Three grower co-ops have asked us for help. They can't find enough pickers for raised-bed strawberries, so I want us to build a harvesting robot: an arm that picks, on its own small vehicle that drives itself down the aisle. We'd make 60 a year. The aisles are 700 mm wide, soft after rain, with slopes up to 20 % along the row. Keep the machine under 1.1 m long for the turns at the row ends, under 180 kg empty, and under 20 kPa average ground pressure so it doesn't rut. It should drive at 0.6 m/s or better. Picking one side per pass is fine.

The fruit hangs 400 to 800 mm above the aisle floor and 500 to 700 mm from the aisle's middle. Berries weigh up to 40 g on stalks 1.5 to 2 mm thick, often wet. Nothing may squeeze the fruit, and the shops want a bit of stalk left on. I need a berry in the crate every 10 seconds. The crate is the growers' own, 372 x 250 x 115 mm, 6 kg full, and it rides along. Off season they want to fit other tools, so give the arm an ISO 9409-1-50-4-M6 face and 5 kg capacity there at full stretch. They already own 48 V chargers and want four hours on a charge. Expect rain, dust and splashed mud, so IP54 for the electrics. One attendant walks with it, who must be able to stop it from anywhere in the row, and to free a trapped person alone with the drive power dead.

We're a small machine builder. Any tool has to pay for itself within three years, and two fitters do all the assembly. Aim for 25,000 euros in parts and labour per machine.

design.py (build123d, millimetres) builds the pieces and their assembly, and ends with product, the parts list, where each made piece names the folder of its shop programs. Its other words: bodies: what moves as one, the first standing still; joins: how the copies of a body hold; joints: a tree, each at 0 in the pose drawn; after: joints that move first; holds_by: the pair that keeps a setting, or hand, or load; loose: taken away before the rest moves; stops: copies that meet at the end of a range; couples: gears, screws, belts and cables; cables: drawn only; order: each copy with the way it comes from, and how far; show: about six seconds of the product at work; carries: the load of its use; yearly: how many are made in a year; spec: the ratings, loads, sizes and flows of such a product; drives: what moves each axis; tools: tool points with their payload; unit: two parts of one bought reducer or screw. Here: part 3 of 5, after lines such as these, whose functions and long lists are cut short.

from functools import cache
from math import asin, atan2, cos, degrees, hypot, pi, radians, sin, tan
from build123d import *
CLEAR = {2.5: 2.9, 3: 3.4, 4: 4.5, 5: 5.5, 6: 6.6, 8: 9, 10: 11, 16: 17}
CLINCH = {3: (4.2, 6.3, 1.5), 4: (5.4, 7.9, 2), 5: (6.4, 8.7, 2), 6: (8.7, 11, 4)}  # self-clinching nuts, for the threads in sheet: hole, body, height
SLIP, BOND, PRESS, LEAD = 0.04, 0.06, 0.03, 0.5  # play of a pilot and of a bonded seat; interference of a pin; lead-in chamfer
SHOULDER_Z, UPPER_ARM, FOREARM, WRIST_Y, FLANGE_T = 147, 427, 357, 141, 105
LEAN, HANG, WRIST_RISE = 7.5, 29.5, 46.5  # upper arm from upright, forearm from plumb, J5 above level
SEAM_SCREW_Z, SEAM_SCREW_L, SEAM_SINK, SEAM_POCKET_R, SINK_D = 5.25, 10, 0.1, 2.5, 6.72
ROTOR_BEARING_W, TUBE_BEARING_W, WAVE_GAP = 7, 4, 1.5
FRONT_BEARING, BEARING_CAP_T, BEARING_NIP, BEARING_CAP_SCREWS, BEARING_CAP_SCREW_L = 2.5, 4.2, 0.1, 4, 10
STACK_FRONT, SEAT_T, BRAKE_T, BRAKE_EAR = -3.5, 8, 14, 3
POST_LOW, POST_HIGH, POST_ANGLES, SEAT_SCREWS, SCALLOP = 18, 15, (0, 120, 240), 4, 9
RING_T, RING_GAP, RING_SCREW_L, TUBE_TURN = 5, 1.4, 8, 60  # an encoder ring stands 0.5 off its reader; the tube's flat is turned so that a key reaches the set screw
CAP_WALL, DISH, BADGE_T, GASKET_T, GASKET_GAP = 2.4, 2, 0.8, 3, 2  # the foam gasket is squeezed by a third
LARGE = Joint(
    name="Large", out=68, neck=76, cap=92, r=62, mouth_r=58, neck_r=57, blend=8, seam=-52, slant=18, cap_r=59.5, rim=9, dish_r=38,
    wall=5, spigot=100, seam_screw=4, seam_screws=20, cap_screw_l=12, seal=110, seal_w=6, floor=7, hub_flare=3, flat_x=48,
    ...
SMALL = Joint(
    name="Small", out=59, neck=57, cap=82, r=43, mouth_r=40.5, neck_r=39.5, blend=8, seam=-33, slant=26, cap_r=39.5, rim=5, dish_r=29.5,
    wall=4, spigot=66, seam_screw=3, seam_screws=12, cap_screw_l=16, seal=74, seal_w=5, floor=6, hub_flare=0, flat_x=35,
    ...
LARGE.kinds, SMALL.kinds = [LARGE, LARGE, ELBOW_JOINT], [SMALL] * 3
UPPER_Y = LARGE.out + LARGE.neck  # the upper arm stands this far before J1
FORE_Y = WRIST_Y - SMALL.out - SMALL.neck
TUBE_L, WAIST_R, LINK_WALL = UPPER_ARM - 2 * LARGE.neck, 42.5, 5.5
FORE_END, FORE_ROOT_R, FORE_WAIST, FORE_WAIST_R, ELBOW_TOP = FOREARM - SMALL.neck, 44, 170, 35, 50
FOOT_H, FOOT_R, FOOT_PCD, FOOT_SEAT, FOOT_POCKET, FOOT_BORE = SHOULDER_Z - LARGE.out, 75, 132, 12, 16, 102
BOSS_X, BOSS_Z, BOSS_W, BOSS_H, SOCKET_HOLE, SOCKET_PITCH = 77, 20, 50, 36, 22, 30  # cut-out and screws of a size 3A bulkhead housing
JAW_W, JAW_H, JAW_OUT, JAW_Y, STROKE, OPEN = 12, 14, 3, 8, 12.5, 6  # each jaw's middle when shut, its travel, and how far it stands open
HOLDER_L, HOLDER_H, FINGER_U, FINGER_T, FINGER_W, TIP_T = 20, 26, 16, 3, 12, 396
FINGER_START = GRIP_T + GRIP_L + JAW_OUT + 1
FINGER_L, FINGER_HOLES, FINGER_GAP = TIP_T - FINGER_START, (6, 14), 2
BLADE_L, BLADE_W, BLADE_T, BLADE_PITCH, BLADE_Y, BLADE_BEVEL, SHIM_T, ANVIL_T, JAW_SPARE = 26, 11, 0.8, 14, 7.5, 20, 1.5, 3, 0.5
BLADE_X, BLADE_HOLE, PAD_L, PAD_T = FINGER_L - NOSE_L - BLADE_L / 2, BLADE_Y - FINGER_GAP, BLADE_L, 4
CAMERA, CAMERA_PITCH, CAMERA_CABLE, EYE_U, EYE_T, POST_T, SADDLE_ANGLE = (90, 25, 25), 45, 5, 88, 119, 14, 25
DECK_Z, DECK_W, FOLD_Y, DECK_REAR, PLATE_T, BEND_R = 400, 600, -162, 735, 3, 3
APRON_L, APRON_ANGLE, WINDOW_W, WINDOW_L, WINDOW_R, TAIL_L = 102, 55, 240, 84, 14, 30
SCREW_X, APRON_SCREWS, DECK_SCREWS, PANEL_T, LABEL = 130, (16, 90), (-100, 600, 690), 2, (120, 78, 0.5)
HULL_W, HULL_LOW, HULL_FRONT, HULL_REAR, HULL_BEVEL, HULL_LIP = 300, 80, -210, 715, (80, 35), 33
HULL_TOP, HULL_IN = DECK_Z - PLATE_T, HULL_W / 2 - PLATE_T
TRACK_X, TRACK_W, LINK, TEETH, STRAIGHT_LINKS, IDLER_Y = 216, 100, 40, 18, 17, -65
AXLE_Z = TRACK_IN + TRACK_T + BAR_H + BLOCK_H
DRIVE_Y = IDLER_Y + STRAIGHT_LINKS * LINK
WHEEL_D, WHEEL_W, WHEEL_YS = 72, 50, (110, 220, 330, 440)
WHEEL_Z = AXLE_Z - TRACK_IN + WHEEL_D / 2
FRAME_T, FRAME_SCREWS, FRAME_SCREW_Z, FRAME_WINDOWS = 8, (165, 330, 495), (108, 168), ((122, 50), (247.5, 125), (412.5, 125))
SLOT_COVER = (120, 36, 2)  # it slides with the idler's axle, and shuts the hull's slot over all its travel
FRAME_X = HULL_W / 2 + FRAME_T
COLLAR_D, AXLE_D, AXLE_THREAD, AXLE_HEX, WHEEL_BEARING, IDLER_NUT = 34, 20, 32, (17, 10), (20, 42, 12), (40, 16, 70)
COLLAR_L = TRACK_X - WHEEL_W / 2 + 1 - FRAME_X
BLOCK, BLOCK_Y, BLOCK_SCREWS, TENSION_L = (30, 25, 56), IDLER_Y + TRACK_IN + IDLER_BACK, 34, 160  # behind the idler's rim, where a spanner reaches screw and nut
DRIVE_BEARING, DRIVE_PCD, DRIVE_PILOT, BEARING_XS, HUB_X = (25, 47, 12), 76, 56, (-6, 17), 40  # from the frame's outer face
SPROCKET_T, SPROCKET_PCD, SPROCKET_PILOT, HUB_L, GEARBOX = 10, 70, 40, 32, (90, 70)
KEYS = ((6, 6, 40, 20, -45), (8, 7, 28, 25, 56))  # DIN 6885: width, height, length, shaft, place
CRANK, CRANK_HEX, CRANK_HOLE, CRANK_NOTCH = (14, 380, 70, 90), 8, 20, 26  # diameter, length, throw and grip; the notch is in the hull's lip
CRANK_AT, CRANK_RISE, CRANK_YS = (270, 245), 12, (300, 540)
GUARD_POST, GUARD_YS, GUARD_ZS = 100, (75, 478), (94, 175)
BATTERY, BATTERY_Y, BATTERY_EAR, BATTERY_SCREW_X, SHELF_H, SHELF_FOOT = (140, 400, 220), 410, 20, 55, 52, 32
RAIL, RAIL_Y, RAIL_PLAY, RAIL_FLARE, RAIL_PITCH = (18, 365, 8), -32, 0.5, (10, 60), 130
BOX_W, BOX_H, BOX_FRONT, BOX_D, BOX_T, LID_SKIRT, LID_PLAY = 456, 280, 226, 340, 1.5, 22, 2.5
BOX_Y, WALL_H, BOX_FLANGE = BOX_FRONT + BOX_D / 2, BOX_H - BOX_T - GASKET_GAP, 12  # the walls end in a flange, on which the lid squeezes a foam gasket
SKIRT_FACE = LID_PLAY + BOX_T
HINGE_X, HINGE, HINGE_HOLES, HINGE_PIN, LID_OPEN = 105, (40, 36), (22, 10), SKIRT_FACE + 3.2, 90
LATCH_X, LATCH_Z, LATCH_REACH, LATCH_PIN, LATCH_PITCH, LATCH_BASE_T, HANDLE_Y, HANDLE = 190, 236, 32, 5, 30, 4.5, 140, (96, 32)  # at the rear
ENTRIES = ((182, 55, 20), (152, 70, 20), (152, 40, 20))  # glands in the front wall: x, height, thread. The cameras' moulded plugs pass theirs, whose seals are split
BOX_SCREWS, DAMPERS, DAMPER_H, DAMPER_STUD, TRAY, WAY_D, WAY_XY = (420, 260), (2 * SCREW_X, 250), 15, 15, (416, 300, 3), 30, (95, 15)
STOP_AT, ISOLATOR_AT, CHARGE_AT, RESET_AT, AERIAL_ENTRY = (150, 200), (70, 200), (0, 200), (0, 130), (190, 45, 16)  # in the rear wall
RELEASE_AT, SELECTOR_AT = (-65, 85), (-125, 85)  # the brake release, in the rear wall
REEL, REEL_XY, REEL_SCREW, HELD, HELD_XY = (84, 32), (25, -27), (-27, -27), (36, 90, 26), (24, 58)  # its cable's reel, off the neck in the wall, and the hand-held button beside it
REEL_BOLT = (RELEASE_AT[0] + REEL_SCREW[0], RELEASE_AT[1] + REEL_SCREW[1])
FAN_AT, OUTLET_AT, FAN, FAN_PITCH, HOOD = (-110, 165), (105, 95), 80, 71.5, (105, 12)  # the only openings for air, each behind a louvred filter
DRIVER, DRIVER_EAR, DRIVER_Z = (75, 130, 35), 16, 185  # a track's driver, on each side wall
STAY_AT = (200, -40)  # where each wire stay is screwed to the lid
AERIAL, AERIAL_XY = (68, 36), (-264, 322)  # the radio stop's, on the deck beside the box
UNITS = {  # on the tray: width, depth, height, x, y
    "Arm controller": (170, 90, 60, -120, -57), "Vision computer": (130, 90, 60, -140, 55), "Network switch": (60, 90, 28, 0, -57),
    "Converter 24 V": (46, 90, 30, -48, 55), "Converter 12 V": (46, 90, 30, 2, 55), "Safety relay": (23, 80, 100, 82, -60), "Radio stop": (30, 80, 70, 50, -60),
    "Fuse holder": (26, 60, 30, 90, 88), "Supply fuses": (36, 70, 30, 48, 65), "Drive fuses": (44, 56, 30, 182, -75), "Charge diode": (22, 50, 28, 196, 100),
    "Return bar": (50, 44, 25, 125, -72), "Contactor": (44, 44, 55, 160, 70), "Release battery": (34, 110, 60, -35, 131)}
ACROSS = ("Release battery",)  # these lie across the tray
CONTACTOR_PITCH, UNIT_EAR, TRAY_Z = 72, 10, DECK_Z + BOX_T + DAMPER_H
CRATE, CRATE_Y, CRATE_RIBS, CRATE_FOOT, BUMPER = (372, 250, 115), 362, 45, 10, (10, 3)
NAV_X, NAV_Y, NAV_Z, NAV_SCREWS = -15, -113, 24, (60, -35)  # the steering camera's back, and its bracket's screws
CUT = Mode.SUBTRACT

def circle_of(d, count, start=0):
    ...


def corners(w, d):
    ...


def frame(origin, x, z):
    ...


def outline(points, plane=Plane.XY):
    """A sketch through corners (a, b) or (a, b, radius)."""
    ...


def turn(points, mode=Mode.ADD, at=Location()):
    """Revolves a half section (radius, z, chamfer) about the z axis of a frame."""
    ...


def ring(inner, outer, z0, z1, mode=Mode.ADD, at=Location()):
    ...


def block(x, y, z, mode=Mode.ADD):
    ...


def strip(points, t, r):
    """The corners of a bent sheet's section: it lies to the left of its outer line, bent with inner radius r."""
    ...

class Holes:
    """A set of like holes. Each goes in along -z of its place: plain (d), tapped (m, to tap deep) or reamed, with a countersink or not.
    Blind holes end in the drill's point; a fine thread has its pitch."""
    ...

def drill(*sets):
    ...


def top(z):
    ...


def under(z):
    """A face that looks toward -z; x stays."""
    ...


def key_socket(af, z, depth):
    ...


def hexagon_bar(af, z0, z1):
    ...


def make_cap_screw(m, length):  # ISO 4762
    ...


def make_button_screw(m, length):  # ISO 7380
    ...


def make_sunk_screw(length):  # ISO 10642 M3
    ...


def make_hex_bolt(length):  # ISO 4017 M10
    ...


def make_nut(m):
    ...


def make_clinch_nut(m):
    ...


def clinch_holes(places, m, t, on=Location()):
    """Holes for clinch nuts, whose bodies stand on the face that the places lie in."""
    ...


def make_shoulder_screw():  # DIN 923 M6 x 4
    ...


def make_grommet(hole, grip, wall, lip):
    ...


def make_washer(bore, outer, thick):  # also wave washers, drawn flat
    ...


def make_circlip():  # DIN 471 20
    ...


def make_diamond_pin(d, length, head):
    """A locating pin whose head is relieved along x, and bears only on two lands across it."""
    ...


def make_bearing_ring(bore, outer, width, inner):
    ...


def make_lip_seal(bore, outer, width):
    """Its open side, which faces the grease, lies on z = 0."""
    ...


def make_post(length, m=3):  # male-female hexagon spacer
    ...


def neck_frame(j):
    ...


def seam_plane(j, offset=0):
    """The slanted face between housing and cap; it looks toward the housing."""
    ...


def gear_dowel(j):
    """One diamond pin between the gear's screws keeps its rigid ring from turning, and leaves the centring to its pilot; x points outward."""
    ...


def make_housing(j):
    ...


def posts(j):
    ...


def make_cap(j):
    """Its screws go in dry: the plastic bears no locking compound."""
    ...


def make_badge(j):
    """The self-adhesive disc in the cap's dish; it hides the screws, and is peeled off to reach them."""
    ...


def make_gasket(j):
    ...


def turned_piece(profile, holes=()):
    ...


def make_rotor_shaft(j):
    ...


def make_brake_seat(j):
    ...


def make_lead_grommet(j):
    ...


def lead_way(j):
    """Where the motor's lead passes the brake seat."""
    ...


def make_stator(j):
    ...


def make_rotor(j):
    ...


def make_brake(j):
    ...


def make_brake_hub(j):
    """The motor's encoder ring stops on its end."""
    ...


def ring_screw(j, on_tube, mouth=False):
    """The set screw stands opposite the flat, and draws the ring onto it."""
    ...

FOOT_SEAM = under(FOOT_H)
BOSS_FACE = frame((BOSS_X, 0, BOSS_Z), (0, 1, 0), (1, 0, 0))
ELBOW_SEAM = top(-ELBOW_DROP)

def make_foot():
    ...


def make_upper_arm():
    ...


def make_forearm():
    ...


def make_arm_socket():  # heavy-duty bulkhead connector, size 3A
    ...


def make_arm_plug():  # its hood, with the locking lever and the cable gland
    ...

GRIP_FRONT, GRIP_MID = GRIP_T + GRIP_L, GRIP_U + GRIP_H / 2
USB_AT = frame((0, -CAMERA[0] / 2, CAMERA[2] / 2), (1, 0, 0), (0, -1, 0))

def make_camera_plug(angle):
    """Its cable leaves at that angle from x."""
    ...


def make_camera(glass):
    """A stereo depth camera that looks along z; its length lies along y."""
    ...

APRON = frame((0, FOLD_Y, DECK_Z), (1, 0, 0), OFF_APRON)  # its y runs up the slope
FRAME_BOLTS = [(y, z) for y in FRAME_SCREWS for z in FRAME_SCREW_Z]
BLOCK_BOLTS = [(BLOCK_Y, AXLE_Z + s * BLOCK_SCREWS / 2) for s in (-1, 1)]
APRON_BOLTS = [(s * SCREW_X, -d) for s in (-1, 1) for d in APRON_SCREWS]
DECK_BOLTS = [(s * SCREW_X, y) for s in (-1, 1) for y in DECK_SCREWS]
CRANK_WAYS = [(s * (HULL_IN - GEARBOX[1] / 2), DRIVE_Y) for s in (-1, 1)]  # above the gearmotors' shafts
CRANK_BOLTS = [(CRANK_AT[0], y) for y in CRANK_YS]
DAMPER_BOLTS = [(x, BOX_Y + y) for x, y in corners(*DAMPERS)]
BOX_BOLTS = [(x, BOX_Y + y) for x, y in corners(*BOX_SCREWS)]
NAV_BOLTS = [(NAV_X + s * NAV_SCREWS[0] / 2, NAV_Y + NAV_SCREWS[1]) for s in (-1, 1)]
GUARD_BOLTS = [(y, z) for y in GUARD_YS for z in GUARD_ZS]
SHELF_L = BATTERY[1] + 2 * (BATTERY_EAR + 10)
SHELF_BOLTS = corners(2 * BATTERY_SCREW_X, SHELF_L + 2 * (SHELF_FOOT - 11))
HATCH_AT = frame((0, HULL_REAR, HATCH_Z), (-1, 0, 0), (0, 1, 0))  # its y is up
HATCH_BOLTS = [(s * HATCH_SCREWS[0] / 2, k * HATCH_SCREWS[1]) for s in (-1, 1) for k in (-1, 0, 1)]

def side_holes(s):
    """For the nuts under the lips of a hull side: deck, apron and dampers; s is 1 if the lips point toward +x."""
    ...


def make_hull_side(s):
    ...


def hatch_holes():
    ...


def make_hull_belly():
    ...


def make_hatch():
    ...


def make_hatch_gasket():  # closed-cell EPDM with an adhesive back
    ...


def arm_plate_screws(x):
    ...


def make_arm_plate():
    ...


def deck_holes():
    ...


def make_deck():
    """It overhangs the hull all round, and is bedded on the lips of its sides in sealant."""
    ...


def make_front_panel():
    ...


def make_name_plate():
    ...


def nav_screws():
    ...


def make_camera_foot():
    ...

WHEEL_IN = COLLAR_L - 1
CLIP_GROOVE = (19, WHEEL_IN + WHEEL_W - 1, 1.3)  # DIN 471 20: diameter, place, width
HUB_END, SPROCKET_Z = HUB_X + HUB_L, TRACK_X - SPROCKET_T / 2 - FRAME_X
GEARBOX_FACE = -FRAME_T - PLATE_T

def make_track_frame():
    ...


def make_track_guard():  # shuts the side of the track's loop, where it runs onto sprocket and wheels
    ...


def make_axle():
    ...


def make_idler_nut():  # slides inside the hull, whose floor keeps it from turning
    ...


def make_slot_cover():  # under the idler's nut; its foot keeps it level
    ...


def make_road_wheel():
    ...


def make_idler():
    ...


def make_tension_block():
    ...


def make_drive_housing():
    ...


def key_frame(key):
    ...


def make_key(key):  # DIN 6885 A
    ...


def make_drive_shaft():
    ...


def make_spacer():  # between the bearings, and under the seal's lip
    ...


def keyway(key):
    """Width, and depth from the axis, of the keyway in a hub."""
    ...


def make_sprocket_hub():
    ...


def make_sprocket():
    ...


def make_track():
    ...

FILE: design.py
def make_gearmotor():  # x is up
    half, back = GEARBOX[0] / 2, GEARBOX_FACE - GEARBOX[1]
    motor = frame((0, 0, GEARBOX_FACE - GEARBOX[1] / 2), (0, 1, 0), (1, 0, 0))
    with BuildPart() as case:
        with BuildSketch(Plane.XY.offset(back)):
            RectangleRounded(2 * half, 2 * half, 10)
        extrude(amount=GEARBOX[1])
        ring(0, 58, half, half + 25, at=motor)
        with BuildSketch(Plane(motor * top(half + 25))):
            RectangleRounded(60, 60, 8)
        extrude(amount=120)
        ring(0, 56, half + 145, half + 165, at=motor)  # encoder
        with BuildSketch(Plane(motor * top(half + 165))):  # the end of its shaft, for the crank
            RegularPolygon(CRANK_HEX / 2, 6, major_radius=False)
        extrude(amount=14)
        ring(0, 35.1, back, GEARBOX_FACE, CUT)
        ring(0, 40.1, back + 25, back + 45, CUT)
        drill(Holes(circle_of(DRIVE_PCD, 4, 45), 14, m=8, on=top(GEARBOX_FACE)))
    return case.part


def make_gearmotor_sleeve():
    (w, reach), back = keyway(KEYS[0]), GEARBOX_FACE - GEARBOX[1]
    with BuildPart() as sleeve:
        ring(KEYS[0][3], 35, back, GEARBOX_FACE)
        ring(34, 40, back + 25.05, back + 44.95)
        block((0, reach), (-w / 2, w / 2), (back, GEARBOX_FACE), CUT)
    return sleeve.part


# ================================================================ supply and control
BATTERY_SOCKET = (0, BATTERY[1] / 2 + 18, BATTERY[2] - 35)
BATTERY_BOLTS = [[(s * BATTERY_SCREW_X, end * (BATTERY[1] + BATTERY_EAR) / 2) for s in (-1, 1)] for end in (-1, 1)]


def make_battery():
    """Its front ear slides under two shoulder screws; its rear ear is screwed down."""
    w, d, h = BATTERY
    with BuildPart() as battery:
        with BuildSketch():
            RectangleRounded(w, d + 2 * BATTERY_EAR, 3)
            for x, y in BATTERY_BOLTS[0]:
                SlotCenterPoint((x, y - BATTERY_EAR / 2), (x, y), 9, mode=CUT)
            with Locations(*BATTERY_BOLTS[1]):
                Circle(CLEAR[6] / 2, mode=CUT)
        extrude(amount=3.5)
        with BuildSketch():
            RectangleRounded(w, d, 8)
        extrude(amount=h)
        block((-18.5, 18.5), (d / 2, BATTERY_SOCKET[1]), (BATTERY_SOCKET[2] - 8.5, BATTERY_SOCKET[2] + 8.5))  # two-pole plug, 120 A
        block((-45, 45), (d / 2, d / 2 + 35), (h / 2 - 5, h / 2 + 5))  # handle
        block((-37, 37), (d / 2, d / 2 + 27), (h / 2 - 5, h / 2 + 5), CUT)
    return battery.part


def unit_ears(depth, ear=UNIT_EAR):
    return [(0, s * (depth + ear) / 2) for s in (-1, 1)]


DRIVER_BOLTS = unit_ears(DRIVER[1], ear=DRIVER_EAR)


RAIL_X = BATTERY[0] / 2 + RAIL_PLAY + RAIL[0] / 2
RAIL_HOLES = [(0, k * RAIL_PITCH - RAIL_FLARE[1] / 2) for k in (-1, 0, 1)]
RAIL_BOLTS = [(s * RAIL_X, RAIL_Y + y) for s in (-1, 1) for _, y in RAIL_HOLES]


def shelf_holes():
    below = under(SHELF_H - PLATE_T)
    return {6: clinch_holes([Pos(*p, PLATE_T) for p in SHELF_BOLTS] + [Pos(*p) * below for p in BATTERY_BOLTS[1]], 6, PLATE_T),
            4: clinch_holes([Pos(*p) * below for p in RAIL_BOLTS], 4, PLATE_T)}


def make_battery_shelf():
    y, z = SHELF_L / 2, SHELF_H - PLATE_T
    with BuildPart() as shelf:
        line = [(-y - SHELF_FOOT, 0), (-y, 0), (-y, z), (y, z), (y, 0), (y + SHELF_FOOT, 0)]
        extrude(outline(strip(line, PLATE_T, BEND_R), Plane.YZ), BATTERY[0] / 2, both=True)
        with BuildSketch(Plane.XY.offset(z)):
            with Locations((0, RAIL_Y)):
                RectangleRounded(2 * RAIL_X + RAIL[0], RAIL[1], 5)
        extrude(amount=PLATE_T)
        drill(*shelf_holes().values(), Holes(BATTERY_BOLTS[0], PLATE_T, d=6.2, on=top(SHELF_H)))
    return shelf.part


def rail_blank():
    x, y = RAIL[0] / 2, RAIL[1] / 2
    with BuildPart() as blank:
        extrude(outline([(-x, -y, 2), (x, -y, 5), (x, y, 5), (RAIL_FLARE[0] - x, y, 2), (-x, y - RAIL_FLARE[1], 50)]), RAIL[2])
    return blank.part


def rail_holes():
    return [Holes(RAIL_HOLES, RAIL[2] + 0.5, d=CLEAR[4], on=top(RAIL[2]))]


def make_battery_rail():
    """The right one; turned over it is the left one."""
    with BuildPart() as rail:
        add(rail_blank())
        drill(*rail_holes())
    return rail.part


@cache
def make_unit(w, d, h, ear=UNIT_EAR):
    """A boxed electrical unit with two ears; its terminals are on top."""
    with BuildPart() as unit:
        with BuildSketch():
            RectangleRounded(w, d + 2 * ear, 2)
        extrude(amount=3.5)
        with BuildSketch():
            RectangleRounded(w, d, 3)
        extrude(amount=h - 6)
        for s in (-1, 1):
            block((-w / 2 + 3, w / 2 - 3), (s * (d / 2 - 2), s * (d / 2 - 14)), (h - 6, h))
        drill(Holes(unit_ears(d, ear=ear), 3.5, d=CLEAR[4], on=top(3.5)))
    return unit.part


UNIT_SPOTS = [(name, Pos(*UNITS[name][3:]) * Rot(0, 0, 90 * (name in ACROSS))) for name in UNITS] + [("Contactor", Pos(*UNITS["Contactor"][3:]) * Pos(0, -CONTACTOR_PITCH))]
UNIT_BOLTS = [tuple((at * Pos(*p)).position)[:2] for name, at in UNIT_SPOTS for p in unit_ears(UNITS[name][1])]


def tray_holes():
    return clinch_holes([Pos(*p) * under(0) for p in UNIT_BOLTS], 4, TRAY[2])


def make_tray():
    with BuildPart() as tray:
        with BuildSketch():
            RectangleRounded(*TRAY[:2], 8)
            with Locations(*corners(*DAMPERS)):
                Circle(CLEAR[6] / 2, mode=CUT)
            with Locations(WAY_XY):
                Circle(WAY_D / 2 + 2, mode=CUT)
        extrude(amount=TRAY[2])
        drill(tray_holes())
    return tray.part


def make_damper():
    with BuildPart() as damper:
        ring(0, 20, 0, DAMPER_H)
        ring(0, 6, -DAMPER_STUD, 0)
        ring(0, 6, DAMPER_H - 8, DAMPER_H, CUT)
    return damper.part


@cache
def make_gland(m):
    with BuildPart() as gland:
        ring(0, m, -8, 0)
        hexagon_bar(m + 3, 0, 4)
        turn([(0, 4), (m / 2 + 1.5, 4), (m / 2 + 1.5, m + 3, 3), (0, m + 3)])
        ring(0, 0.65 * m, -8, m + 3, CUT)
    return gland.part


@cache
def make_lock_nut(m):
    with BuildPart() as nut:
        hexagon_bar(m + 4, 0, 5)
        ring(0, m, 0, 5, CUT)
    return nut.part


def make_stop_head():
    with BuildPart() as head:
        turn([(0, -14), (11, -14), (11, 0), (15, 0), (15, 10), (9, 10), (9, 16), (20, 16), (20, 28, 6), (0, 28)])
    return head.part


def make_isolator_head():
    with BuildPart() as head:
        turn([(0, -14), (11, -14), (11, 0), (22, 0), (22, 10, 2), (0, 10)])
        block((-20, 20), (-5, 5), (10, 26))
    return head.part


def make_selector_head():
    with BuildPart() as head:
        turn([(0, -14), (11, -14), (11, 0), (15, 0), (15, 9, 1), (0, 9)])
        block((-3, 3), (-14, 14), (9, 22))
    return head.part


def make_button_head():
    with BuildPart() as head:
        turn([(0, -14), (11, -14), (11, 0), (14.5, 0), (14.5, 9, 1), (11, 9), (11, 8), (0, 8)])
    return head.part


def make_release_reel():  # its neck leads the cable's cores into the box, and its ear keeps it from turning
    x, y = REEL_SCREW
    with BuildPart() as reel:
        turn([(0, -14), (11, -14), (11, 0), (15, 0), (15, 9, 1), (0, 9)])
        ring(0, REEL[0], 0, REEL[1], at=Pos(*REEL_XY))
        block((x - 7, 0), (y - 7, y + 7), (0, 4))
        drill(Holes([REEL_SCREW], 4, d=CLEAR[4], on=top(4)))
    return reel.part


def make_hand_unit():  # a magnet in its back keeps it on the box's wall
    w, h, deep = HELD
    with BuildPart() as unit:
        with BuildSketch():
            RectangleRounded(w, h, 8)
        extrude(amount=deep)
        ring(0, 22, deep, deep + 5, at=Pos(0, h / 4))
        ring(0, 6, -1, 3.8, at=frame((-w / 2, 0, deep / 2), (0, 1, 0), (-1, 0, 0)))  # its cable, wound up
    return unit.part


def make_hand_crank():  # the spring in its socket is left out
    d, long, throw, grip = CRANK
    with BuildPart() as crank:
        ring(0, d, 0, long)
        block((0, throw + 8), (-6, 6), (long - 8, long))
        ring(0, 22, long, long + grip, at=Pos(throw, 0))
        key_socket(CRANK_HEX + 0.2, 0, -12)
    return crank.part


def make_crank_clip():  # its arms grip the shaft, and are drawn as spread by it
    r, high, bead = (CRANK[0] + SLIP) / 2, CRANK_RISE + 8, CRANK_RISE + 2.7
    with BuildPart() as clip:
        block((-r - 1.5, r + 1.5), (-8, 8), (0, high))
        block((-r, r), (-8, 8), (2, high), CUT)
        for s in (-1, 1):  # beads that keep the crank down
            extrude(outline([(s * (r + 0.5), bead), (s * (r - 0.5), bead), (s * (r - 0.5), bead + 1), (s * (r + 0.5), high)], Plane.XZ), 8, both=True)
        drill(Holes([(0, 0)], 2, d=CLEAR[4], on=top(2)))
    return clip.part


def make_crank_plug():  # a tapered bead catches under the deck
    r, t = CRANK_HOLE / 2 + 0.05, PLATE_T
    return turned_piece([(0, t), (r - 2, t), (r - 2, -3), (r - 0.5, -3), (r + 0.5, -1), (r + 0.5, 0), (r, 0), (r, t), (r + 2, t), (r + 2, t + 2), (0, t + 2)])


def make_aerial():  # on a magnet
    r, high = AERIAL[0] / 2, AERIAL[1]
    with BuildPart() as aerial:
        turn([(0, 0), (r - 1, 0), (r - 1, 6), (r, 6), (r - 1, high, 4), (r / 2, high), (r / 2, high - 1.5), (0, high - 1.5)])
    return aerial.part


def make_filter_hood():  # its mat is left out
    size, deep = HOOD
    with BuildPart() as hood:
        with BuildSketch():
            RectangleRounded(size, size, 6)
        extrude(amount=deep)
        ring(0, FAN - 2, 0, deep / 2, CUT)
        for y in range(-32, 29, 12):  # louvres, which shed water outward
            extrude(outline([(y, deep), (y + 7, deep), (y + 7 + deep / 2, deep / 2), (y + deep / 2, deep / 2)], Plane.YZ), FAN_PITCH / 2 - 6, both=True, mode=CUT)
        drill(Holes(corners(FAN_PITCH, FAN_PITCH), deep, d=CLEAR[4], on=top(deep)))
    return hood.part


def make_charge_socket():  # with its dust cap
    with BuildPart() as socket:
        turn([(0, -30), (9, -30), (9, -12), (10, -12), (10, 0), (14, 0), (14, 3), (12, 3), (12, 16, 2), (0, 16)])
    return socket.part


def make_contact_block():
    with BuildPart() as contacts:
        hexagon_bar(30, 0, 14)
        block((-18, 18), (-15, 15), (14, 46))
        ring(0, 22, 0, 14, CUT)
    return contacts.part


def make_fan():
    with BuildPart() as fan:
        with BuildSketch():
            RectangleRounded(FAN, FAN, 5)
            Circle(FAN / 2 - 2, mode=CUT)
            Circle(16)
            with PolarLocations(27, 7):
                Rectangle(25, 3, rotation=20)
        extrude(amount=25)
        drill(Holes(corners(FAN_PITCH, FAN_PITCH), 12, m=4, on=under(0)))
    return fan.part


# ================================================================ control box and crate
BOX_IN, WALL_TOP = BOX_W / 2 - BOX_T, WALL_H - 2 * BOX_T  # where the flanges' bends begin
HINGE_Z, HINGE_FACE = BOX_H - LID_SKIRT, SKIRT_FACE + 2.5
FRONT_WALL = frame((0, -BOX_D / 2, 0), (1, 0, 0), (0, -1, 0))  # its y is up
REAR_WALL = frame((0, BOX_D / 2, 0), (-1, 0, 0), (0, 1, 0))
STAY_BOLTS = [(s * STAY_AT[0], STAY_AT[1]) for s in (-1, 1)]
FAN_BOLTS, OUTLET_BOLTS = [[(at[0] + x, at[1] + y) for x, y in corners(FAN_PITCH, FAN_PITCH)] for at in (FAN_AT, OUTLET_AT)]
LATCH_BOLTS = [(s * LATCH_X + t * LATCH_PITCH / 2, LATCH_Z) for s in (-1, 1) for t in (-1, 1)]
MAIN_D, MOTOR_D, ENCODER_D = 8, 7, 5  # of cables; 16 mm2 on all leads that only the main fuse guards
WAY_SPOTS, WAY_CABLES = circle_of(17, 6), (MOTOR_D, MAIN_D, MAIN_D, MOTOR_D, ENCODER_D, ENCODER_D)
LATCH_PINS = [(s * LATCH_X, LATCH_Z + LATCH_REACH) for s in (-1, 1)]
HANDLE_BOLTS = [(s * HANDLE[0] / 2, HANDLE_Y) for s in (-1, 1)]


def hinge_bolts(leaf):
    return [(s * HINGE_X + t * HINGE_HOLES[0] / 2, HINGE_Z + leaf * HINGE_HOLES[1]) for s in (-1, 1) for t in (-1, 1)]


def box_holes():
    inside = under(-BOX_T)
    return {3: clinch_holes([FRONT_WALL * Pos(*p) * inside for p in hinge_bolts(-1)] + [REAR_WALL * Pos(*p) * inside for p in LATCH_BOLTS], 3, BOX_T),
            4: clinch_holes([Pos(*p) * inside for p in OUTLET_BOLTS + [REEL_BOLT]], 4, BOX_T, REAR_WALL)}


def make_box_body():
    """Its flanges lie between those of the sides; the corners are welded shut."""
    y = BOX_D / 2
    with BuildPart() as body:
        extrude(outline(strip([(-y, WALL_TOP), (-y, 0), (y, 0), (y, WALL_TOP)], BOX_T, BOX_T), Plane.YZ), BOX_IN, both=True)
        line = [(BOX_FLANGE - y, WALL_H), (-y, WALL_H), (-y, 0), (y, 0), (y, WALL_H), (y - BOX_FLANGE, WALL_H)]
        extrude(outline(strip(line, BOX_T, BOX_T), Plane.YZ), BOX_W / 2 - BOX_FLANGE, both=True)
        floor = top(BOX_T)
        drill(Holes(corners(*BOX_SCREWS) + corners(*DAMPERS), BOX_T, d=CLEAR[6], on=floor), Holes([WAY_XY], BOX_T, d=WAY_D, on=floor),
              *[Holes([(x, z)], BOX_T, d=m + 0.4, on=wall) for wall, entries in ((FRONT_WALL, ENTRIES), (REAR_WALL, [AERIAL_ENTRY])) for x, z, m in entries],
              Holes([STOP_AT, ISOLATOR_AT, RESET_AT, RELEASE_AT, SELECTOR_AT], BOX_T, d=22.4, on=REAR_WALL), Holes([CHARGE_AT], BOX_T, d=20.4, on=REAR_WALL), Holes(FAN_BOLTS, BOX_T, d=CLEAR[4], on=REAR_WALL),
              *box_holes().values())
        with BuildSketch(Plane(REAR_WALL)):  # grilles behind the two filters
            for k in range(-3, 4):
                with Locations(*[(x, z + 9 * k) for x, z in (FAN_AT, OUTLET_AT)]):
                    SlotOverall(72 - 2.5 * k * k, 5)
        extrude(amount=-BOX_T, mode=CUT)
    return body.part


def make_box_side():
    """z points into the box."""
    x = BOX_D / 2
    with BuildPart() as side:
        with BuildSketch():
            add(outline([(-x, 0, 2 * BOX_T), (x, 0, 2 * BOX_T), (x, WALL_TOP), (-x, WALL_TOP)]))
            with Locations(*[(y, DRIVER_Z) for _, y in DRIVER_BOLTS]):
                Circle(CLEAR[4] / 2, mode=CUT)
        extrude(amount=BOX_T)
        extrude(outline(strip([(WALL_TOP - 2, 0), (WALL_H, 0), (WALL_H, BOX_FLANGE)], BOX_T, BOX_T), Plane.YZ), x, both=True)
    return side.part


def make_lid_gasket():  # closed-cell EPDM with an adhesive back
    with BuildPart() as gasket:
        with BuildSketch():
            RectangleRounded(BOX_W - 4 * BOX_T, BOX_D - 4 * BOX_T, 5)
            RectangleRounded(BOX_W - 2 * BOX_FLANGE, BOX_D - 2 * BOX_FLANGE, 2, mode=CUT)
        extrude(amount=GASKET_T)
    return gasket.part


def lid_holes():
    return clinch_holes([Pos(*p) * under(LID_PLAY) for p in hinge_bolts(1)], 3, BOX_T, top(-BOX_H) * FRONT_WALL)


def make_box_lid():
    """Its skirts hang outside the gasket, and shed water clear of the walls."""
    x, y, relief = BOX_W / 2 + SKIRT_FACE, BOX_D / 2 + SKIRT_FACE, 3 * BOX_T
    with BuildPart() as lid:
        for plane, half, width in ((Plane.YZ, y, x), (Plane.XZ, x, y)):
            extrude(outline(strip([(half, -LID_SKIRT), (half, 0), (-half, 0), (-half, -LID_SKIRT)], BOX_T, BOX_T), plane), width - relief, both=True)
        drill(lid_holes(), Holes(STAY_BOLTS + HANDLE_BOLTS, BOX_T, d=CLEAR[4]), Holes(LATCH_PINS, BOX_T, d=LATCH_PIN, on=top(-BOX_H) * REAR_WALL * top(SKIRT_FACE)))
    return lid.part


def make_lid_handle():
    pitch, high = HANDLE
    with BuildPart() as handle:
        with BuildLine(Plane.XZ) as bow:
            FilletPolyline((-pitch / 2, 0), (-pitch / 2, high), (pitch / 2, high), (pitch / 2, 0), radius=12)
        with BuildSketch():
            with Locations((-pitch / 2, 0)):
                Circle(4)
        sweep(path=bow.line)
        drill(Holes([(s * pitch / 2, 0) for s in (-1, 1)], 10, m=4, on=under(0)))
    return handle.part


def make_floor_grommet():  # its membrane grips the six cables, and shuts the box off from the hull
    with BuildPart() as grommet:
        add(make_grommet(WAY_D + 0.1, PLATE_T + BOX_T, 2.5, 2.5))  # its waist sits tight in the hole
        ring(0, WAY_D - 2, 0, PLATE_T)
        drill(*[Holes([spot], PLATE_T, d=d - 0.5, on=top(PLATE_T)) for spot, d in zip(WAY_SPOTS, WAY_CABLES)])
    return grommet.part


def make_latch_pin():  # its head is clinched into the skirt from inside
    r = LATCH_PIN / 2
    with BuildPart() as pin:
        turn([(0, -0.5), (r + 0.8, -0.5), (r + 0.8, 0), (r, 0), (r, 8, LEAD), (0, 8)])
    return pin.part

def make_latch(hook):
    """A hook that is turned by its wing over a pin in the lid's skirt, and draws the lid down; z stands off the box's wall."""
    w, face, r = LATCH_PITCH / 2 + 7, LATCH_BASE_T + 3, LATCH_PIN / 2
    with BuildPart() as latch:
        if hook:
            claw = [(10, LATCH_REACH + 8, 4), (-8, LATCH_REACH + 8, 2), (-8, LATCH_REACH + r + 1.5), (-r, LATCH_REACH + r), (r, LATCH_REACH + r), (r, 20), (-6, 8)]
            extrude(outline([(-6, -28, 4), (10, -28, 4), *claw], Plane.XY.offset(LATCH_BASE_T + 0.05)), face - LATCH_BASE_T - 0.1)
            block((0, 4), (-27, -10), (face - 1, face + 12))
            ring(0, 8.05, 0, face, CUT)
        else:
            with BuildSketch():
                RectangleRounded(2 * w, 22, 2)
            extrude(amount=LATCH_BASE_T)
            turn([(0, LATCH_BASE_T), (4, LATCH_BASE_T), (4, face), (5.5, face), (5.5, face + 1.5, 0.5), (0, face + 1.5)])
            block((2 - w, 7 - w), (6, 11), (LATCH_BASE_T, face))  # the open hook lands here
            drill(Holes([(s * LATCH_PITCH / 2, 0) for s in (-1, 1)], LATCH_BASE_T, d=CLEAR[3], sink=SINK_D, on=top(LATCH_BASE_T)))
    return latch.part


def make_hinge(leaf):
    """The wall's (-1) or the lid's (1) half of a cranked torque hinge; z stands off the box's wall."""
    w, h, knuckle = HINGE[0] / 2, HINGE[1] / 2, 7
    pin = frame((0, 0, HINGE_PIN), (0, 1, 0), (1, 0, 0))
    with BuildPart() as hinge:
        if leaf > 0:
            block((-w, w), (3.1, h), (SKIRT_FACE, HINGE_FACE))
            block((0.05 - knuckle, knuckle - 0.05), (0, 3.1), (SKIRT_FACE + 0.2, HINGE_FACE))
            ring(3.05, 6, 0.05 - knuckle, knuckle - 0.05, at=pin)
            ring(0, 3.05, -w, w, CUT, pin)
        else:
            block((-w, w), (-h, -3.1), (0, HINGE_FACE))
            for s in (-1, 1):
                ring(0, 6, s * knuckle, s * w, at=pin)
                block((s * knuckle, s * w), (-3.1, -0.5), (0, HINGE_FACE))
                block((s * knuckle, s * w), (-3.1, HINGE_PIN - HINGE_FACE), (HINGE_FACE, HINGE_PIN + 6))  # the open leaf lands here
            ring(0, 3, -w, w, at=pin)
        drill(Holes([(s * HINGE_HOLES[0] / 2, leaf * HINGE_HOLES[1]) for s in (-1, 1)], HINGE_FACE, d=CLEAR[3], on=top(HINGE_FACE)))
    return hinge.part


# self-adhesive buffers round the crate's foot keep it in its place
BUMPER_XY = corners(CRATE[0] / 2, CRATE[1] - 2 * CRATE_FOOT + BUMPER[0] + 2) + [(s * (CRATE[0] / 2 - CRATE_FOOT + BUMPER[0] / 2 + 1), 0) for s in (-1, 1)]


def make_bumper():
    r, high = BUMPER[0] / 2, BUMPER[1]
    with BuildPart() as bumper:
        turn([(0, -high), (r, -high, 0.8), (r, 0), (0, 0)])
    return bumper.part


def make_crate():
    w, d, h = CRATE
    with BuildPart() as crate:
        for z0, z1, inset in ((0, 4, CRATE_FOOT), (h - 28, h - 25, 2), (h - 5, h, 0)):  # foot, belt and rim
            with BuildSketch(Plane.XY.offset(z0)):
                RectangleRounded(w - 2 * inset, d - 2 * inset, 12)
            extrude(amount=z1 - z0)
        for plane, half, count in ((Plane.YZ, d / 2, 7), (Plane.XZ, w / 2, 5)):  # ribs
            for k in range(count):
                extrude(outline([(11 - half, 2), (half - 11, 2), (half - 3, h - 2), (3 - half, h - 2)], plane.offset((k - count // 2) * CRATE_RIBS)), 1.25, both=True)
        for wall, mode in ((0, Mode.ADD), (2.2, CUT)):
            for z, inset in ((wall, 15), (h, 9)):
                with BuildSketch(Plane.XY.offset(z)):
                    RectangleRounded(w - 2 * (inset + wall), d - 2 * (inset + wall), 10 - wall)
            loft(ruled=True, mode=mode)
    return crate.part


# ================================================================ where everything stands
def rising(angle):
    return Vector(cos(radians(angle)), 0, sin(radians(angle)))


X, Y, Z = Vector(1, 0, 0), Vector(0, 1, 0), Vector(0, 0, 1)
UP_ARM, DOWN_FORE, WRIST_WAY, TOOL_WAY = rising(90 - LEAN), rising(HANG - 90), rising(WRIST_RISE), rising(WRIST_RISE - 90)
SHOULDER = Vector(0, 0, DECK_Z + SHOULDER_Z)
ELBOW = SHOULDER + UP_ARM * UPPER_ARM
WRIST = ELBOW + DOWN_FORE * FOREARM
HAND = WRIST - Y * WRIST_Y + WRIST_WAY * (SMALL.out + SMALL.neck)
FOOT_AT = top(DECK_Z)
UPPER_AT = frame(SHOULDER - Y * UPPER_Y + UP_ARM * UPPER_ARM / 2, Y, UP_ARM)
FORE_AT = frame(ELBOW - Y * FORE_Y, DOWN_FORE, Y)
TOOL_AT = frame(HAND, WRIST_WAY, TOOL_WAY)
LARGE.housings = [frame(SHOULDER, -Y, -Z), frame(SHOULDER - Y * UPPER_Y, UP_ARM, Y), frame(ELBOW - Y * UPPER_Y, -UP_ARM, Y)]
SMALL.housings = [frame(WRIST - Y * FORE_Y, -DOWN_FORE, -Y), frame(WRIST - Y * WRIST_Y, Y, WRIST_WAY), frame(HAND, -WRIST_WAY, TOOL_WAY)]
LARGE.seams = [FOOT_AT * FOOT_SEAM, *[at * neck_frame(LARGE) for at in LARGE.housings], FORE_AT * ELBOW_SEAM]
SMALL.seams = [*[at * neck_frame(SMALL) for at in SMALL.housings], SMALL.housings[2] * top(SMALL.out)]
LARGE.outputs = [LARGE.seams[k] * top(-LARGE.out) for k in (0, 1, 4)]
SMALL.outputs = [SMALL.seams[k] * top(-SMALL.out) for k in (1, 2, 3)]
for size in (LARGE, SMALL):
    size.boards, size.tubes = [at * under(size.board_front) for at in size.housings], [at * Rot(0, 0, TUBE_TURN) for at in size.housings]
PLUGGED = {}  # the connectors of each name: their size of joint, which of that size, and their lane
for size in (LARGE, SMALL):
    for k, kind in enumerate(size.kinds):
        for lane in kind.lanes.values():
            PLUGGED.setdefault(lane.name, []).append((size, k, lane))
HEAD_AT, SOCKET_AT = SMALL.seams[3], FOOT_AT * BOSS_FACE
GRIP_AT = TOOL_AT * Pos(GRIP_MID, 0, GRIP_FRONT)
JAWS = [GRIP_AT * Rot(0, 0, a) * Pos(0, JAW_Y + OPEN) for a in (0, 180)]
HOLDERS = [GRIP_AT * Pos(0, s * (JAW_Y + OPEN), JAW_OUT) for s in (1, -1)]
FINGERS = [TOOL_AT * frame((FINGER_U + FINGER_T * (s > 0), s * (FINGER_GAP + OPEN), FINGER_START), Z, -s * X) for s in (1, -1)]
BLADE_AT, ANVIL_AT = [TOOL_AT * frame((FINGER_U + FINGER_T + lift, s * OPEN, FINGER_START + BLADE_X), -Z, s * X) for s, lift in ((1, SHIM_T), (-1, ANVIL_T))]
BLADE_BOLTS = [(s * BLADE_PITCH / 2, BLADE_Y) for s in (-1, 1)]
NAV_AT = Pos(NAV_X, NAV_Y, DECK_Z)
CAMERAS, USB_ANGLES = [TOOL_AT * Pos(EYE_U, 0, EYE_T) * Rot(0, 0, 180), NAV_AT * frame((0, 0, NAV_Z), Z, -Y)], (0, -90)
TIES = [frame(Plane(UPPER_AT).origin, -rising(-LEAN), UP_ARM), frame(ELBOW - Y * FORE_Y + DOWN_FORE * FORE_WAIST, -rising(HANG), DOWN_FORE)]
COUPLER_AT = TIES[0] * Pos(WAIST_R + 0.05 + CAMERA_CABLE / 2 + 0.3, 0)
SIDES = (-1, 1)
BOX_AT, TRAY_AT, SHELF_AT = Pos(0, BOX_Y, DECK_Z), Pos(0, BOX_Y, TRAY_Z), Pos(0, BATTERY_Y, HULL_LOW + PLATE_T)
BATTERY_AT, LID_AT, CRATE_AT = SHELF_AT * top(SHELF_H), BOX_AT * top(BOX_H), Pos(0, CRATE_Y, DECK_Z + BOX_H)
DRIVERS = [BOX_AT * frame((s * BOX_IN, 0, DRIVER_Z), s * Z, -s * X) for s in SIDES]
HINGES = [BOX_AT * FRONT_WALL * Pos(s * HINGE_X, HINGE_Z) for s in SIDES]
LATCHES = [BOX_AT * REAR_WALL * Pos(s * LATCH_X, LATCH_Z) for s in SIDES]
# the clinch nuts of each size: their sheet, and their place
CLINCHED = {m: [] for m in CLINCH}
for sheet, sheet_at, sets in (("Left hull side-1", Pos(-HULL_W / 2, 0), side_holes(1)), ("Right hull side-1", Pos(HULL_W / 2, 0), side_holes(-1)), ("Hull belly-1", Location(), {5: hatch_holes()}),
                              ("Deck-1", top(DECK_Z), deck_holes()), ("Battery shelf-1", SHELF_AT, shelf_holes()), ("Tray-1", TRAY_AT, {4: tray_holes()}),
                              ("Box body-1", BOX_AT, box_holes()), ("Box lid-1", LID_AT, {3: lid_holes()})):
    for size, holes in sets.items():
        CLINCHED[size] += [(sheet, sheet_at * place) for place in holes.places]


def flank(s, y, z, x=FRAME_X):
    """A frame on the left (s = -1) or right track frame, with z outward and x up."""
    return frame((s * x, y, z), Z, s * X)


DRIVES = [flank(s, DRIVE_Y, AXLE_Z) for s in SIDES]
AXLES = [flank(s, y, WHEEL_Z) for s in SIDES for y in WHEEL_YS] + [flank(s, IDLER_Y, AXLE_Z) for s in SIDES]
NUT_SEATS = [at * under(-FRAME_T) for at in AXLES[:-2]]
GUARD_POSTS = [flank(s, y, z) for s in SIDES for y, z in GUARD_BOLTS]
TENSIONERS = [frame((s * (FRAME_X + BLOCK[0] / 2), 0, AXLE_Z), Z, Y) for s in SIDES]


def spots(frames, on, points=((0, 0),)):
    return [at * on * (p if isinstance(p, Location) else Pos(*p)) for at in frames for p in points]


def at_each(frames, piece, on=Location(), points=((0, 0),)):
    return [place * piece for place in spots(frames, on, points)]


def rotor_bearings(j, inner):
    return at_each(j.housings, make_bearing_ring(j.shaft, j.bearing, ROTOR_BEARING_W, inner), points=[(0, 0, FRONT_BEARING), (0, 0, j.bearing_front - ROTOR_BEARING_W)])


def tube_bearings(j, inner):
    return at_each(j.housings, make_bearing_ring(j.tube, j.tube_bearing, TUBE_BEARING_W, inner), top(j.tube_seat))


def wheel_bearings(inner):
    return at_each(AXLES, make_bearing_ring(*WHEEL_BEARING, inner), points=[(0, 0, COLLAR_L), (0, 0, CLIP_GROOVE[1] - WHEEL_BEARING[2])])


def drive_bearings(inner):
    return at_each(DRIVES, make_bearing_ring(*DRIVE_BEARING, inner), points=[(0, 0, z) for z in BEARING_XS])


def joint_posts(j, z):
    return [Pos(x, y, z) * under(0) for x, y in posts(j)]


def ring_screws(j):
    return [frames[k] * ring_screw(j, on_tube) for k in range(len(j.housings)) for frames, on_tube in ((j.housings, False), (j.tubes, True))]


def on_boards(make, name):
    return [j.boards[k] * lane.at * make(lane.plug) for j, k, lane in PLUGGED[name]]


def gear_pins(j):
    return at_each(j.housings, make_diamond_pin(j.gear_screw, 4 * j.gear_screw, j.spline_w - 1.5), top(j.gear_dowel_z) * gear_dowel(j))


def unit_places(name):
    return [TRAY_AT * top(TRAY[2]) * at * make_unit(*UNITS[name][:3]) for which, at in UNIT_SPOTS if which == name]


if __name__ == "__main__":
    assembly = Compound(children=[
        Pos(-HULL_W / 2, 0, 0) * make_hull_side(1),  # Left hull side-1
        Pos(HULL_W / 2, 0, 0) * make_hull_side(-1),  # Right hull side-1
        Pos(0, 0, 0) * make_hull_belly(),  # Hull belly-1
        HATCH_AT * make_hatch_gasket(),  # Hatch gasket-1
        HATCH_AT * top(GASKET_GAP) * make_hatch(),  # Hatch-1
        *at_each([HATCH_AT], make_button_screw(5, 10), top(GASKET_GAP + PANEL_T), HATCH_BOLTS),  # Hatch screw
        *[place * make_clinch_nut(3) for _, place in CLINCHED[3]],  # Clinch nut M3
        *[place * make_clinch_nut(4) for _, place in CLINCHED[4]],  # Clinch nut M4
        *[place * make_clinch_nut(5) for _, place in CLINCHED[5]],  # Clinch nut M5
        *[place * make_clinch_nut(6) for _, place in CLINCHED[6]],  # Clinch nut M6
        top(HULL_TOP) * make_arm_plate(),  # Arm plate-1
        *at_each(arm_plate_screws(HULL_W / 2), make_button_screw(6, 16)),  # Arm plate screw
        top(DECK_Z) * make_deck(),  # Deck-1
        APRON * top(-PLATE_T - PANEL_T) * make_front_panel(),  # Front panel-1
        APRON * Pos(0, 2 + LABEL[1] / 2 - APRON_L, -PLATE_T) * make_name_plate(),  # Name plate-1
        *at_each([APRON], make_button_screw(5, 10), points=APRON_BOLTS),  # Apron screw
        *at_each([FOOT_AT], make_button_screw(5, 10), points=DECK_BOLTS),  # Deck screw
        *at_each([top(DECK_Z - PLATE_T)], make_crank_plug(), points=CRANK_WAYS),  # Crank plug
        *at_each([FOOT_AT], make_crank_clip(), points=CRANK_BOLTS),  # Crank clip
        *at_each([FOOT_AT], make_button_screw(4, 8), top(2), CRANK_BOLTS),  # Crank clip screw
        frame((*CRANK_AT, DECK_Z + CRANK_RISE), -X, Y) * make_hand_crank(),  # Hand crank-1
        *at_each([frame((x, 0, 0), Y, X) for x in (-FRAME_X, HULL_W / 2)], make_track_frame()),  # Track frame
        *at_each([flank(s, y, z, HULL_IN) for s in SIDES for y, z in FRAME_BOLTS], make_cap_screw(8, 12), under(0)),  # Frame screw
        *at_each([flank(s, BLOCK_Y, AXLE_Z) for s in SIDES], make_tension_block()),  # Tension block
        *at_each([flank(s, y, z, HULL_IN) for s in SIDES for y, z in BLOCK_BOLTS], make_cap_screw(8, 25), under(0)),  # Block screw
        *at_each(TENSIONERS, make_hex_bolt(TENSION_L), top(IDLER_Y + COLLAR_D / 2 + TENSION_L)),  # Tension screw
        *at_each(TENSIONERS, make_nut(10), top(BLOCK_Y + BLOCK[1] / 2)),  # Tension nut
        *at_each(AXLES, make_axle()),  # Axle
        *at_each(NUT_SEATS, make_washer(17, 30, 3)),  # Axle washer
        *at_each(NUT_SEATS, make_nut(16), top(3)),  # Axle nut
        *at_each(AXLES[-2:], make_slot_cover(), under(-FRAME_T - PLATE_T)),  # Slot cover
        *at_each(AXLES[-2:], make_idler_nut(), under(-FRAME_T - PLATE_T - SLOT_COVER[2])),  # Idler nut
        *at_each(AXLES[:-2], make_road_wheel(), top(WHEEL_IN)),  # Road wheel
        *at_each(AXLES[-2:], make_idler(), top(WHEEL_IN)),  # Idler
        *wheel_bearings(True),  # Wheel bearing inner
        *wheel_bearings(False),  # Wheel bearing outer
        *at_each(AXLES, make_circlip(), top(CLIP_GROOVE[1])),  # Circlip
        *at_each(DRIVES, make_gearmotor()),  # Gearmotor
        *at_each(DRIVES, make_gearmotor_sleeve()),  # Gearmotor sleeve
        *at_each(DRIVES, make_drive_housing()),  # Drive housing
        *at_each(DRIVES, make_cap_screw(8, 30), top(8), circle_of(DRIVE_PCD, 4, 45)),  # Drive screw
        *at_each(DRIVES, make_drive_shaft()),  # Drive shaft
        *at_each(DRIVES, make_key(KEYS[0]), key_frame(KEYS[0])),  # Gearbox key
        *at_each(DRIVES, make_key(KEYS[1]), key_frame(KEYS[1])),  # Hub key
        *drive_bearings(True),  # Drive bearing inner
        *drive_bearings(False),  # Drive bearing outer
        *at_each(DRIVES, make_spacer(), points=[(0, 0, z + DRIVE_BEARING[2]) for z in BEARING_XS]),  # Spacer
        *at_each(DRIVES, make_lip_seal(30, DRIVE_BEARING[1], 7), top(HUB_X - 10)),  # Drive seal
        *at_each(DRIVES, make_sprocket_hub()),  # Sprocket hub
        *at_each(DRIVES, make_washer(8.4, 36, 4), top(HUB_END)),  # End washer
        *at_each(DRIVES, make_cap_screw(8, 20), top(HUB_END + 4)),  # End screw
        *at_each(DRIVES, make_sprocket(), top(SPROCKET_Z)),  # Sprocket
        *at_each(DRIVES, make_cap_screw(8, 20), top(SPROCKET_Z + SPROCKET_T), circle_of(SPROCKET_PCD, 6, 30)),  # Sprocket screw
        *at_each([Pos(s * TRACK_X, IDLER_Y, AXLE_Z) for s in SIDES], make_track()),  # Track
        *at_each(GUARD_POSTS, make_post(GUARD_POST, 6)),  # Guard post
        *at_each([frame((x, 0, 0), Y, X) for x in (-FRAME_X - GUARD_POST - PLATE_T, FRAME_X + GUARD_POST)], make_track_guard()),  # Track guard
        *at_each(GUARD_POSTS, make_button_screw(6, 12), top(GUARD_POST + PLATE_T)),  # Guard screw
        SHELF_AT * make_battery_shelf(),  # Battery shelf-1
        *at_each([SHELF_AT], make_button_screw(6, 10), under(-PLATE_T), SHELF_BOLTS),  # Shelf screw
        *at_each([BATTERY_AT], make_shoulder_screw(), points=BATTERY_BOLTS[0]),  # Shoulder screw
        *at_each([BATTERY_AT], make_nut(6), points=[Pos(*p) * under(-PLATE_T) for p in BATTERY_BOLTS[0]]),  # Shoulder nut
        *at_each([BATTERY_AT], make_battery_rail(), points=[Pos(-RAIL_X, RAIL_Y, RAIL[2]) * Rot(0, 180, 0), Pos(RAIL_X, RAIL_Y)]),  # Battery rail
        *at_each([BATTERY_AT], make_button_screw(4, 16), top(RAIL[2]), RAIL_BOLTS),  # Rail screw
        BATTERY_AT * make_battery(),  # Battery-1
        *at_each([BATTERY_AT], make_cap_screw(6, 12), top(3.5), BATTERY_BOLTS[1]),  # Battery screw
        *at_each(DRIVERS, make_unit(*DRIVER, DRIVER_EAR)),  # Track driver
        *at_each(DRIVERS, make_button_screw(4, 12), under(-BOX_T), DRIVER_BOLTS),  # Driver screw
        *at_each(DRIVERS, make_nut(4), top(3.5), DRIVER_BOLTS),  # Driver nut
        BOX_AT * make_box_body(),  # Box body-1
        *at_each([frame((s * BOX_W / 2, BOX_Y, DECK_Z), -s * Y, -s * X) for s in SIDES], make_box_side()),  # Box side
        BOX_AT * top(WALL_H) * make_lid_gasket(),  # Lid gasket-1
        *at_each([FOOT_AT], make_button_screw(6, 10), top(BOX_T), BOX_BOLTS),  # Box screw
        BOX_AT * Pos(*WAY_XY, -PLATE_T) * make_floor_grommet(),  # Grommet-1
        *at_each([FOOT_AT], make_damper(), top(BOX_T), DAMPER_BOLTS),  # Damper
        TRAY_AT * make_tray(),  # Tray-1
        *at_each([TRAY_AT], make_button_screw(6, 10), top(TRAY[2]), corners(*DAMPERS)),  # Tray screw
        *unit_places("Arm controller"),  # Arm controller
        *unit_places("Vision computer"),  # Vision computer
        *unit_places("Network switch"),  # Network switch
        *unit_places("Converter 24 V"),  # Converter 24 V
        *unit_places("Converter 12 V"),  # Converter 12 V
        *unit_places("Safety relay"),  # Safety relay
        *unit_places("Radio stop"),  # Radio stop
        *unit_places("Fuse holder"),  # Fuse holder
        *unit_places("Supply fuses"),  # Supply fuses
        *unit_places("Drive fuses"),  # Drive fuses
        *unit_places("Charge diode"),  # Charge diode
        *unit_places("Return bar"),  # Return bar
        *unit_places("Contactor"),  # Contactor
        *unit_places("Release battery"),  # Release battery
        *at_each([TRAY_AT], make_button_screw(4, 10), top(TRAY[2] + 3.5), UNIT_BOLTS),  # Unit screw
        BOX_AT * FRONT_WALL * Pos(*ENTRIES[0][:2]) * make_gland(20),  # Arm gland-1
        BOX_AT * FRONT_WALL * Pos(*ENTRIES[0][:2]) * under(-BOX_T) * make_lock_nut(20),  # Arm gland nut-1
        *at_each([BOX_AT * FRONT_WALL], make_gland(20), points=[e[:2] for e in ENTRIES[1:]]),  # Camera gland
        *at_each([BOX_AT * FRONT_WALL], make_lock_nut(20), points=[Pos(*e[:2]) * under(-BOX_T) for e in ENTRIES[1:]]),  # Camera gland nut
        BOX_AT * REAR_WALL * Pos(*STOP_AT) * make_stop_head(),  # Stop button-1
        BOX_AT * REAR_WALL * Pos(*STOP_AT) * under(-BOX_T) * make_contact_block(),  # Stop contacts-1
        BOX_AT * REAR_WALL * Pos(*RESET_AT) * make_button_head(),  # Reset button-1
        BOX_AT * REAR_WALL * Pos(*RESET_AT) * under(-BOX_T) * make_contact_block(),  # Reset contacts-1
        BOX_AT * REAR_WALL * Pos(*RELEASE_AT) * make_release_reel(),  # Release reel-1
        BOX_AT * REAR_WALL * Pos(*REEL_BOLT, 4) * make_button_screw(4, 8),  # Reel screw-1
        BOX_AT * REAR_WALL * Pos(*HELD_XY) * make_hand_unit(),  # Hand unit-1
        BOX_AT * REAR_WALL * Pos(*RELEASE_AT) * under(-BOX_T) * make_contact_block(),  # Release contacts-1
        BOX_AT * REAR_WALL * Pos(*SELECTOR_AT) * make_selector_head(),  # Release selector-1
        BOX_AT * REAR_WALL * Pos(*SELECTOR_AT) * under(-BOX_T) * make_contact_block(),  # Selector contacts-1
        Pos(*AERIAL_XY, DECK_Z) * make_aerial(),  # Aerial-1
        BOX_AT * REAR_WALL * Pos(*AERIAL_ENTRY[:2]) * make_gland(16),  # Aerial gland-1
        BOX_AT * REAR_WALL * Pos(*AERIAL_ENTRY[:2]) * under(-BOX_T) * make_lock_nut(16),  # Aerial gland nut-1
        BOX_AT * REAR_WALL * Pos(*ISOLATOR_AT) * make_isolator_head(),  # Isolator knob-1
        BOX_AT * REAR_WALL * Pos(*ISOLATOR_AT) * under(-BOX_T) * make_contact_block(),  # Isolator contacts-1
        BOX_AT * REAR_WALL * Pos(*CHARGE_AT) * make_charge_socket(),  # Charge socket-1
        BOX_AT * REAR_WALL * Pos(*CHARGE_AT) * under(-BOX_T) * make_lock_nut(20),  # Charge socket nut-1
        BOX_AT * REAR_WALL * Pos(*FAN_AT) * under(-BOX_T) * make_fan(),  # Fan-1
        *at_each([BOX_AT * REAR_WALL], make_filter_hood(), points=[FAN_AT, OUTLET_AT]),  # Filter hood
        *at_each([BOX_AT * REAR_WALL], make_button_screw(4, 20), top(HOOD[1]), FAN_BOLTS + OUTLET_BOLTS),  # Fan screw
        LID_AT * make_box_lid(),  # Box lid-1
        LID_AT * Pos(0, HANDLE_Y) * make_lid_handle(),  # Lid handle-1
        *at_each([LID_AT], make_button_screw(4, 8), points=[Pos(*p) * under(-BOX_T) for p in HANDLE_BOLTS]),  # Handle screw
        *at_each([BOX_AT * REAR_WALL], make_latch_pin(), top(LID_PLAY), LATCH_PINS),  # Latch pin
        *at_each(LATCHES, make_latch(False)),  # Latch base
        *at_each(LATCHES, make_latch(True)),  # Latch hook
        *at_each([BOX_AT * REAR_WALL], make_sunk_screw(8), top(LATCH_BASE_T), LATCH_BOLTS),  # Latch screw
        *at_each(HINGES, make_hinge(-1)),  # Wall hinge leaf
        *at_each(HINGES, make_hinge(1)),  # Lid hinge leaf
        *at_each([BOX_AT * FRONT_WALL], make_button_screw(3, 10), top(HINGE_FACE), hinge_bolts(-1)),  # Wall hinge screw
        *at_each([BOX_AT * FRONT_WALL], make_button_screw(3, 6), top(HINGE_FACE), hinge_bolts(1)),  # Lid hinge screw
        *at_each([LID_AT], make_button_screw(4, 8), points=STAY_BOLTS),  # Stay screw
        *at_each([LID_AT], make_nut(4), points=[Pos(*p) * under(-BOX_T) for p in STAY_BOLTS]),  # Stay nut
        *at_each([CRATE_AT], make_bumper(), under(0), BUMPER_XY),  # Bumper
        CRATE_AT * make_crate(),  # Crate-1
        NAV_AT * make_camera_foot(),  # Camera foot-1
        *at_each([FOOT_AT], make_button_screw(4, 10), top(4), NAV_BOLTS),  # Camera foot screw
        *at_each([NAV_AT], make_cap_screw(3, 8), points=nav_screws()),  # Steering camera screw
        *at_each(CAMERAS, make_camera(False)),  # Camera
        *at_each(CAMERAS, make_camera(True)),  # Camera glass
        CAMERAS[0] * USB_AT * make_camera_plug(USB_ANGLES[0]),  # Wrist camera plug-1
        CAMERAS[1] * USB_AT * make_camera_plug(USB_ANGLES[1]),  # Steering camera plug-1
        FOOT_AT * make_foot(),  # Foot-1
        *at_each([FOOT_AT], make_cap_screw(8, 25), top(FOOT_SEAT), circle_of(FOOT_PCD, 4, 45)),  # Foot screw
        SOCKET_AT * make_arm_socket(),  # Arm socket-1
        *at_each([SOCKET_AT], make_cap_screw(3, 10), top(3), [(s * SOCKET_PITCH / 2, 0) for s in SIDES]),  # Socket screw
        SOCKET_AT * make_arm_plug(),  # Arm plug-1
        UPPER_AT * make_upper_arm(),  # Upper arm-1
        FORE_AT * make_forearm(),  # Forearm-1
        *at_each(LARGE.housings, make_housing(LARGE)),  # Large housing
        *at_each(LARGE.housings, make_cap(LARGE)),  # Large cap
        *at_each(LARGE.housings, make_badge(LARGE), under(LARGE.dish_floor)),  # Large badge
        *at_each(LARGE.housings, make_gasket(LARGE), seam_plane(LARGE, -GASKET_T).location),  # Large gasket
        *at_each(LARGE.housings, make_sunk_screw(LARGE.cap_screw_l), points=joint_posts(LARGE, LARGE.dish_floor + 0.1)),  # Large cap screw
        *at_each(LARGE.housings, make_stator(LARGE)),  # Large stator
        *at_each(LARGE.housings, make_rotor(LARGE)),  # Large rotor
        *at_each(LARGE.housings, make_rotor_shaft(LARGE)),  # Large rotor shaft
        *rotor_bearings(LARGE, True),  # Large rotor bearing inner
        *rotor_bearings(LARGE, False),  # Large rotor bearing outer
        *at_each(LARGE.housings, make_washer(LARGE.bearing - 6, LARGE.bearing - 0.5, WAVE_GAP), under(LARGE.bearing_front - ROTOR_BEARING_W)),  # Large wave washer
        *at_each(LARGE.housings, make_brake_seat(LARGE)),  # Large brake seat
        *at_each(LARGE.housings, make_lead_grommet(LARGE), lead_way(LARGE)),  # Large lead grommet
        *at_each(LARGE.housings, make_cap_screw(LARGE.seat_screw, LARGE.seat_screw_l), under(LARGE.seat_back), circle_of(LARGE.seat_pcd, SEAT_SCREWS, 45)),  # Large seat screw
        *at_each(LARGE.housings, make_brake(LARGE)),  # Large brake

        *at_each(LARGE.housings, make_brake_hub(LARGE)),  # Large brake hub
        *at_each(LARGE.housings, make_post(POST_LOW), points=joint_posts(LARGE, LARGE.seat_back - BRAKE_EAR)),  # Large board post
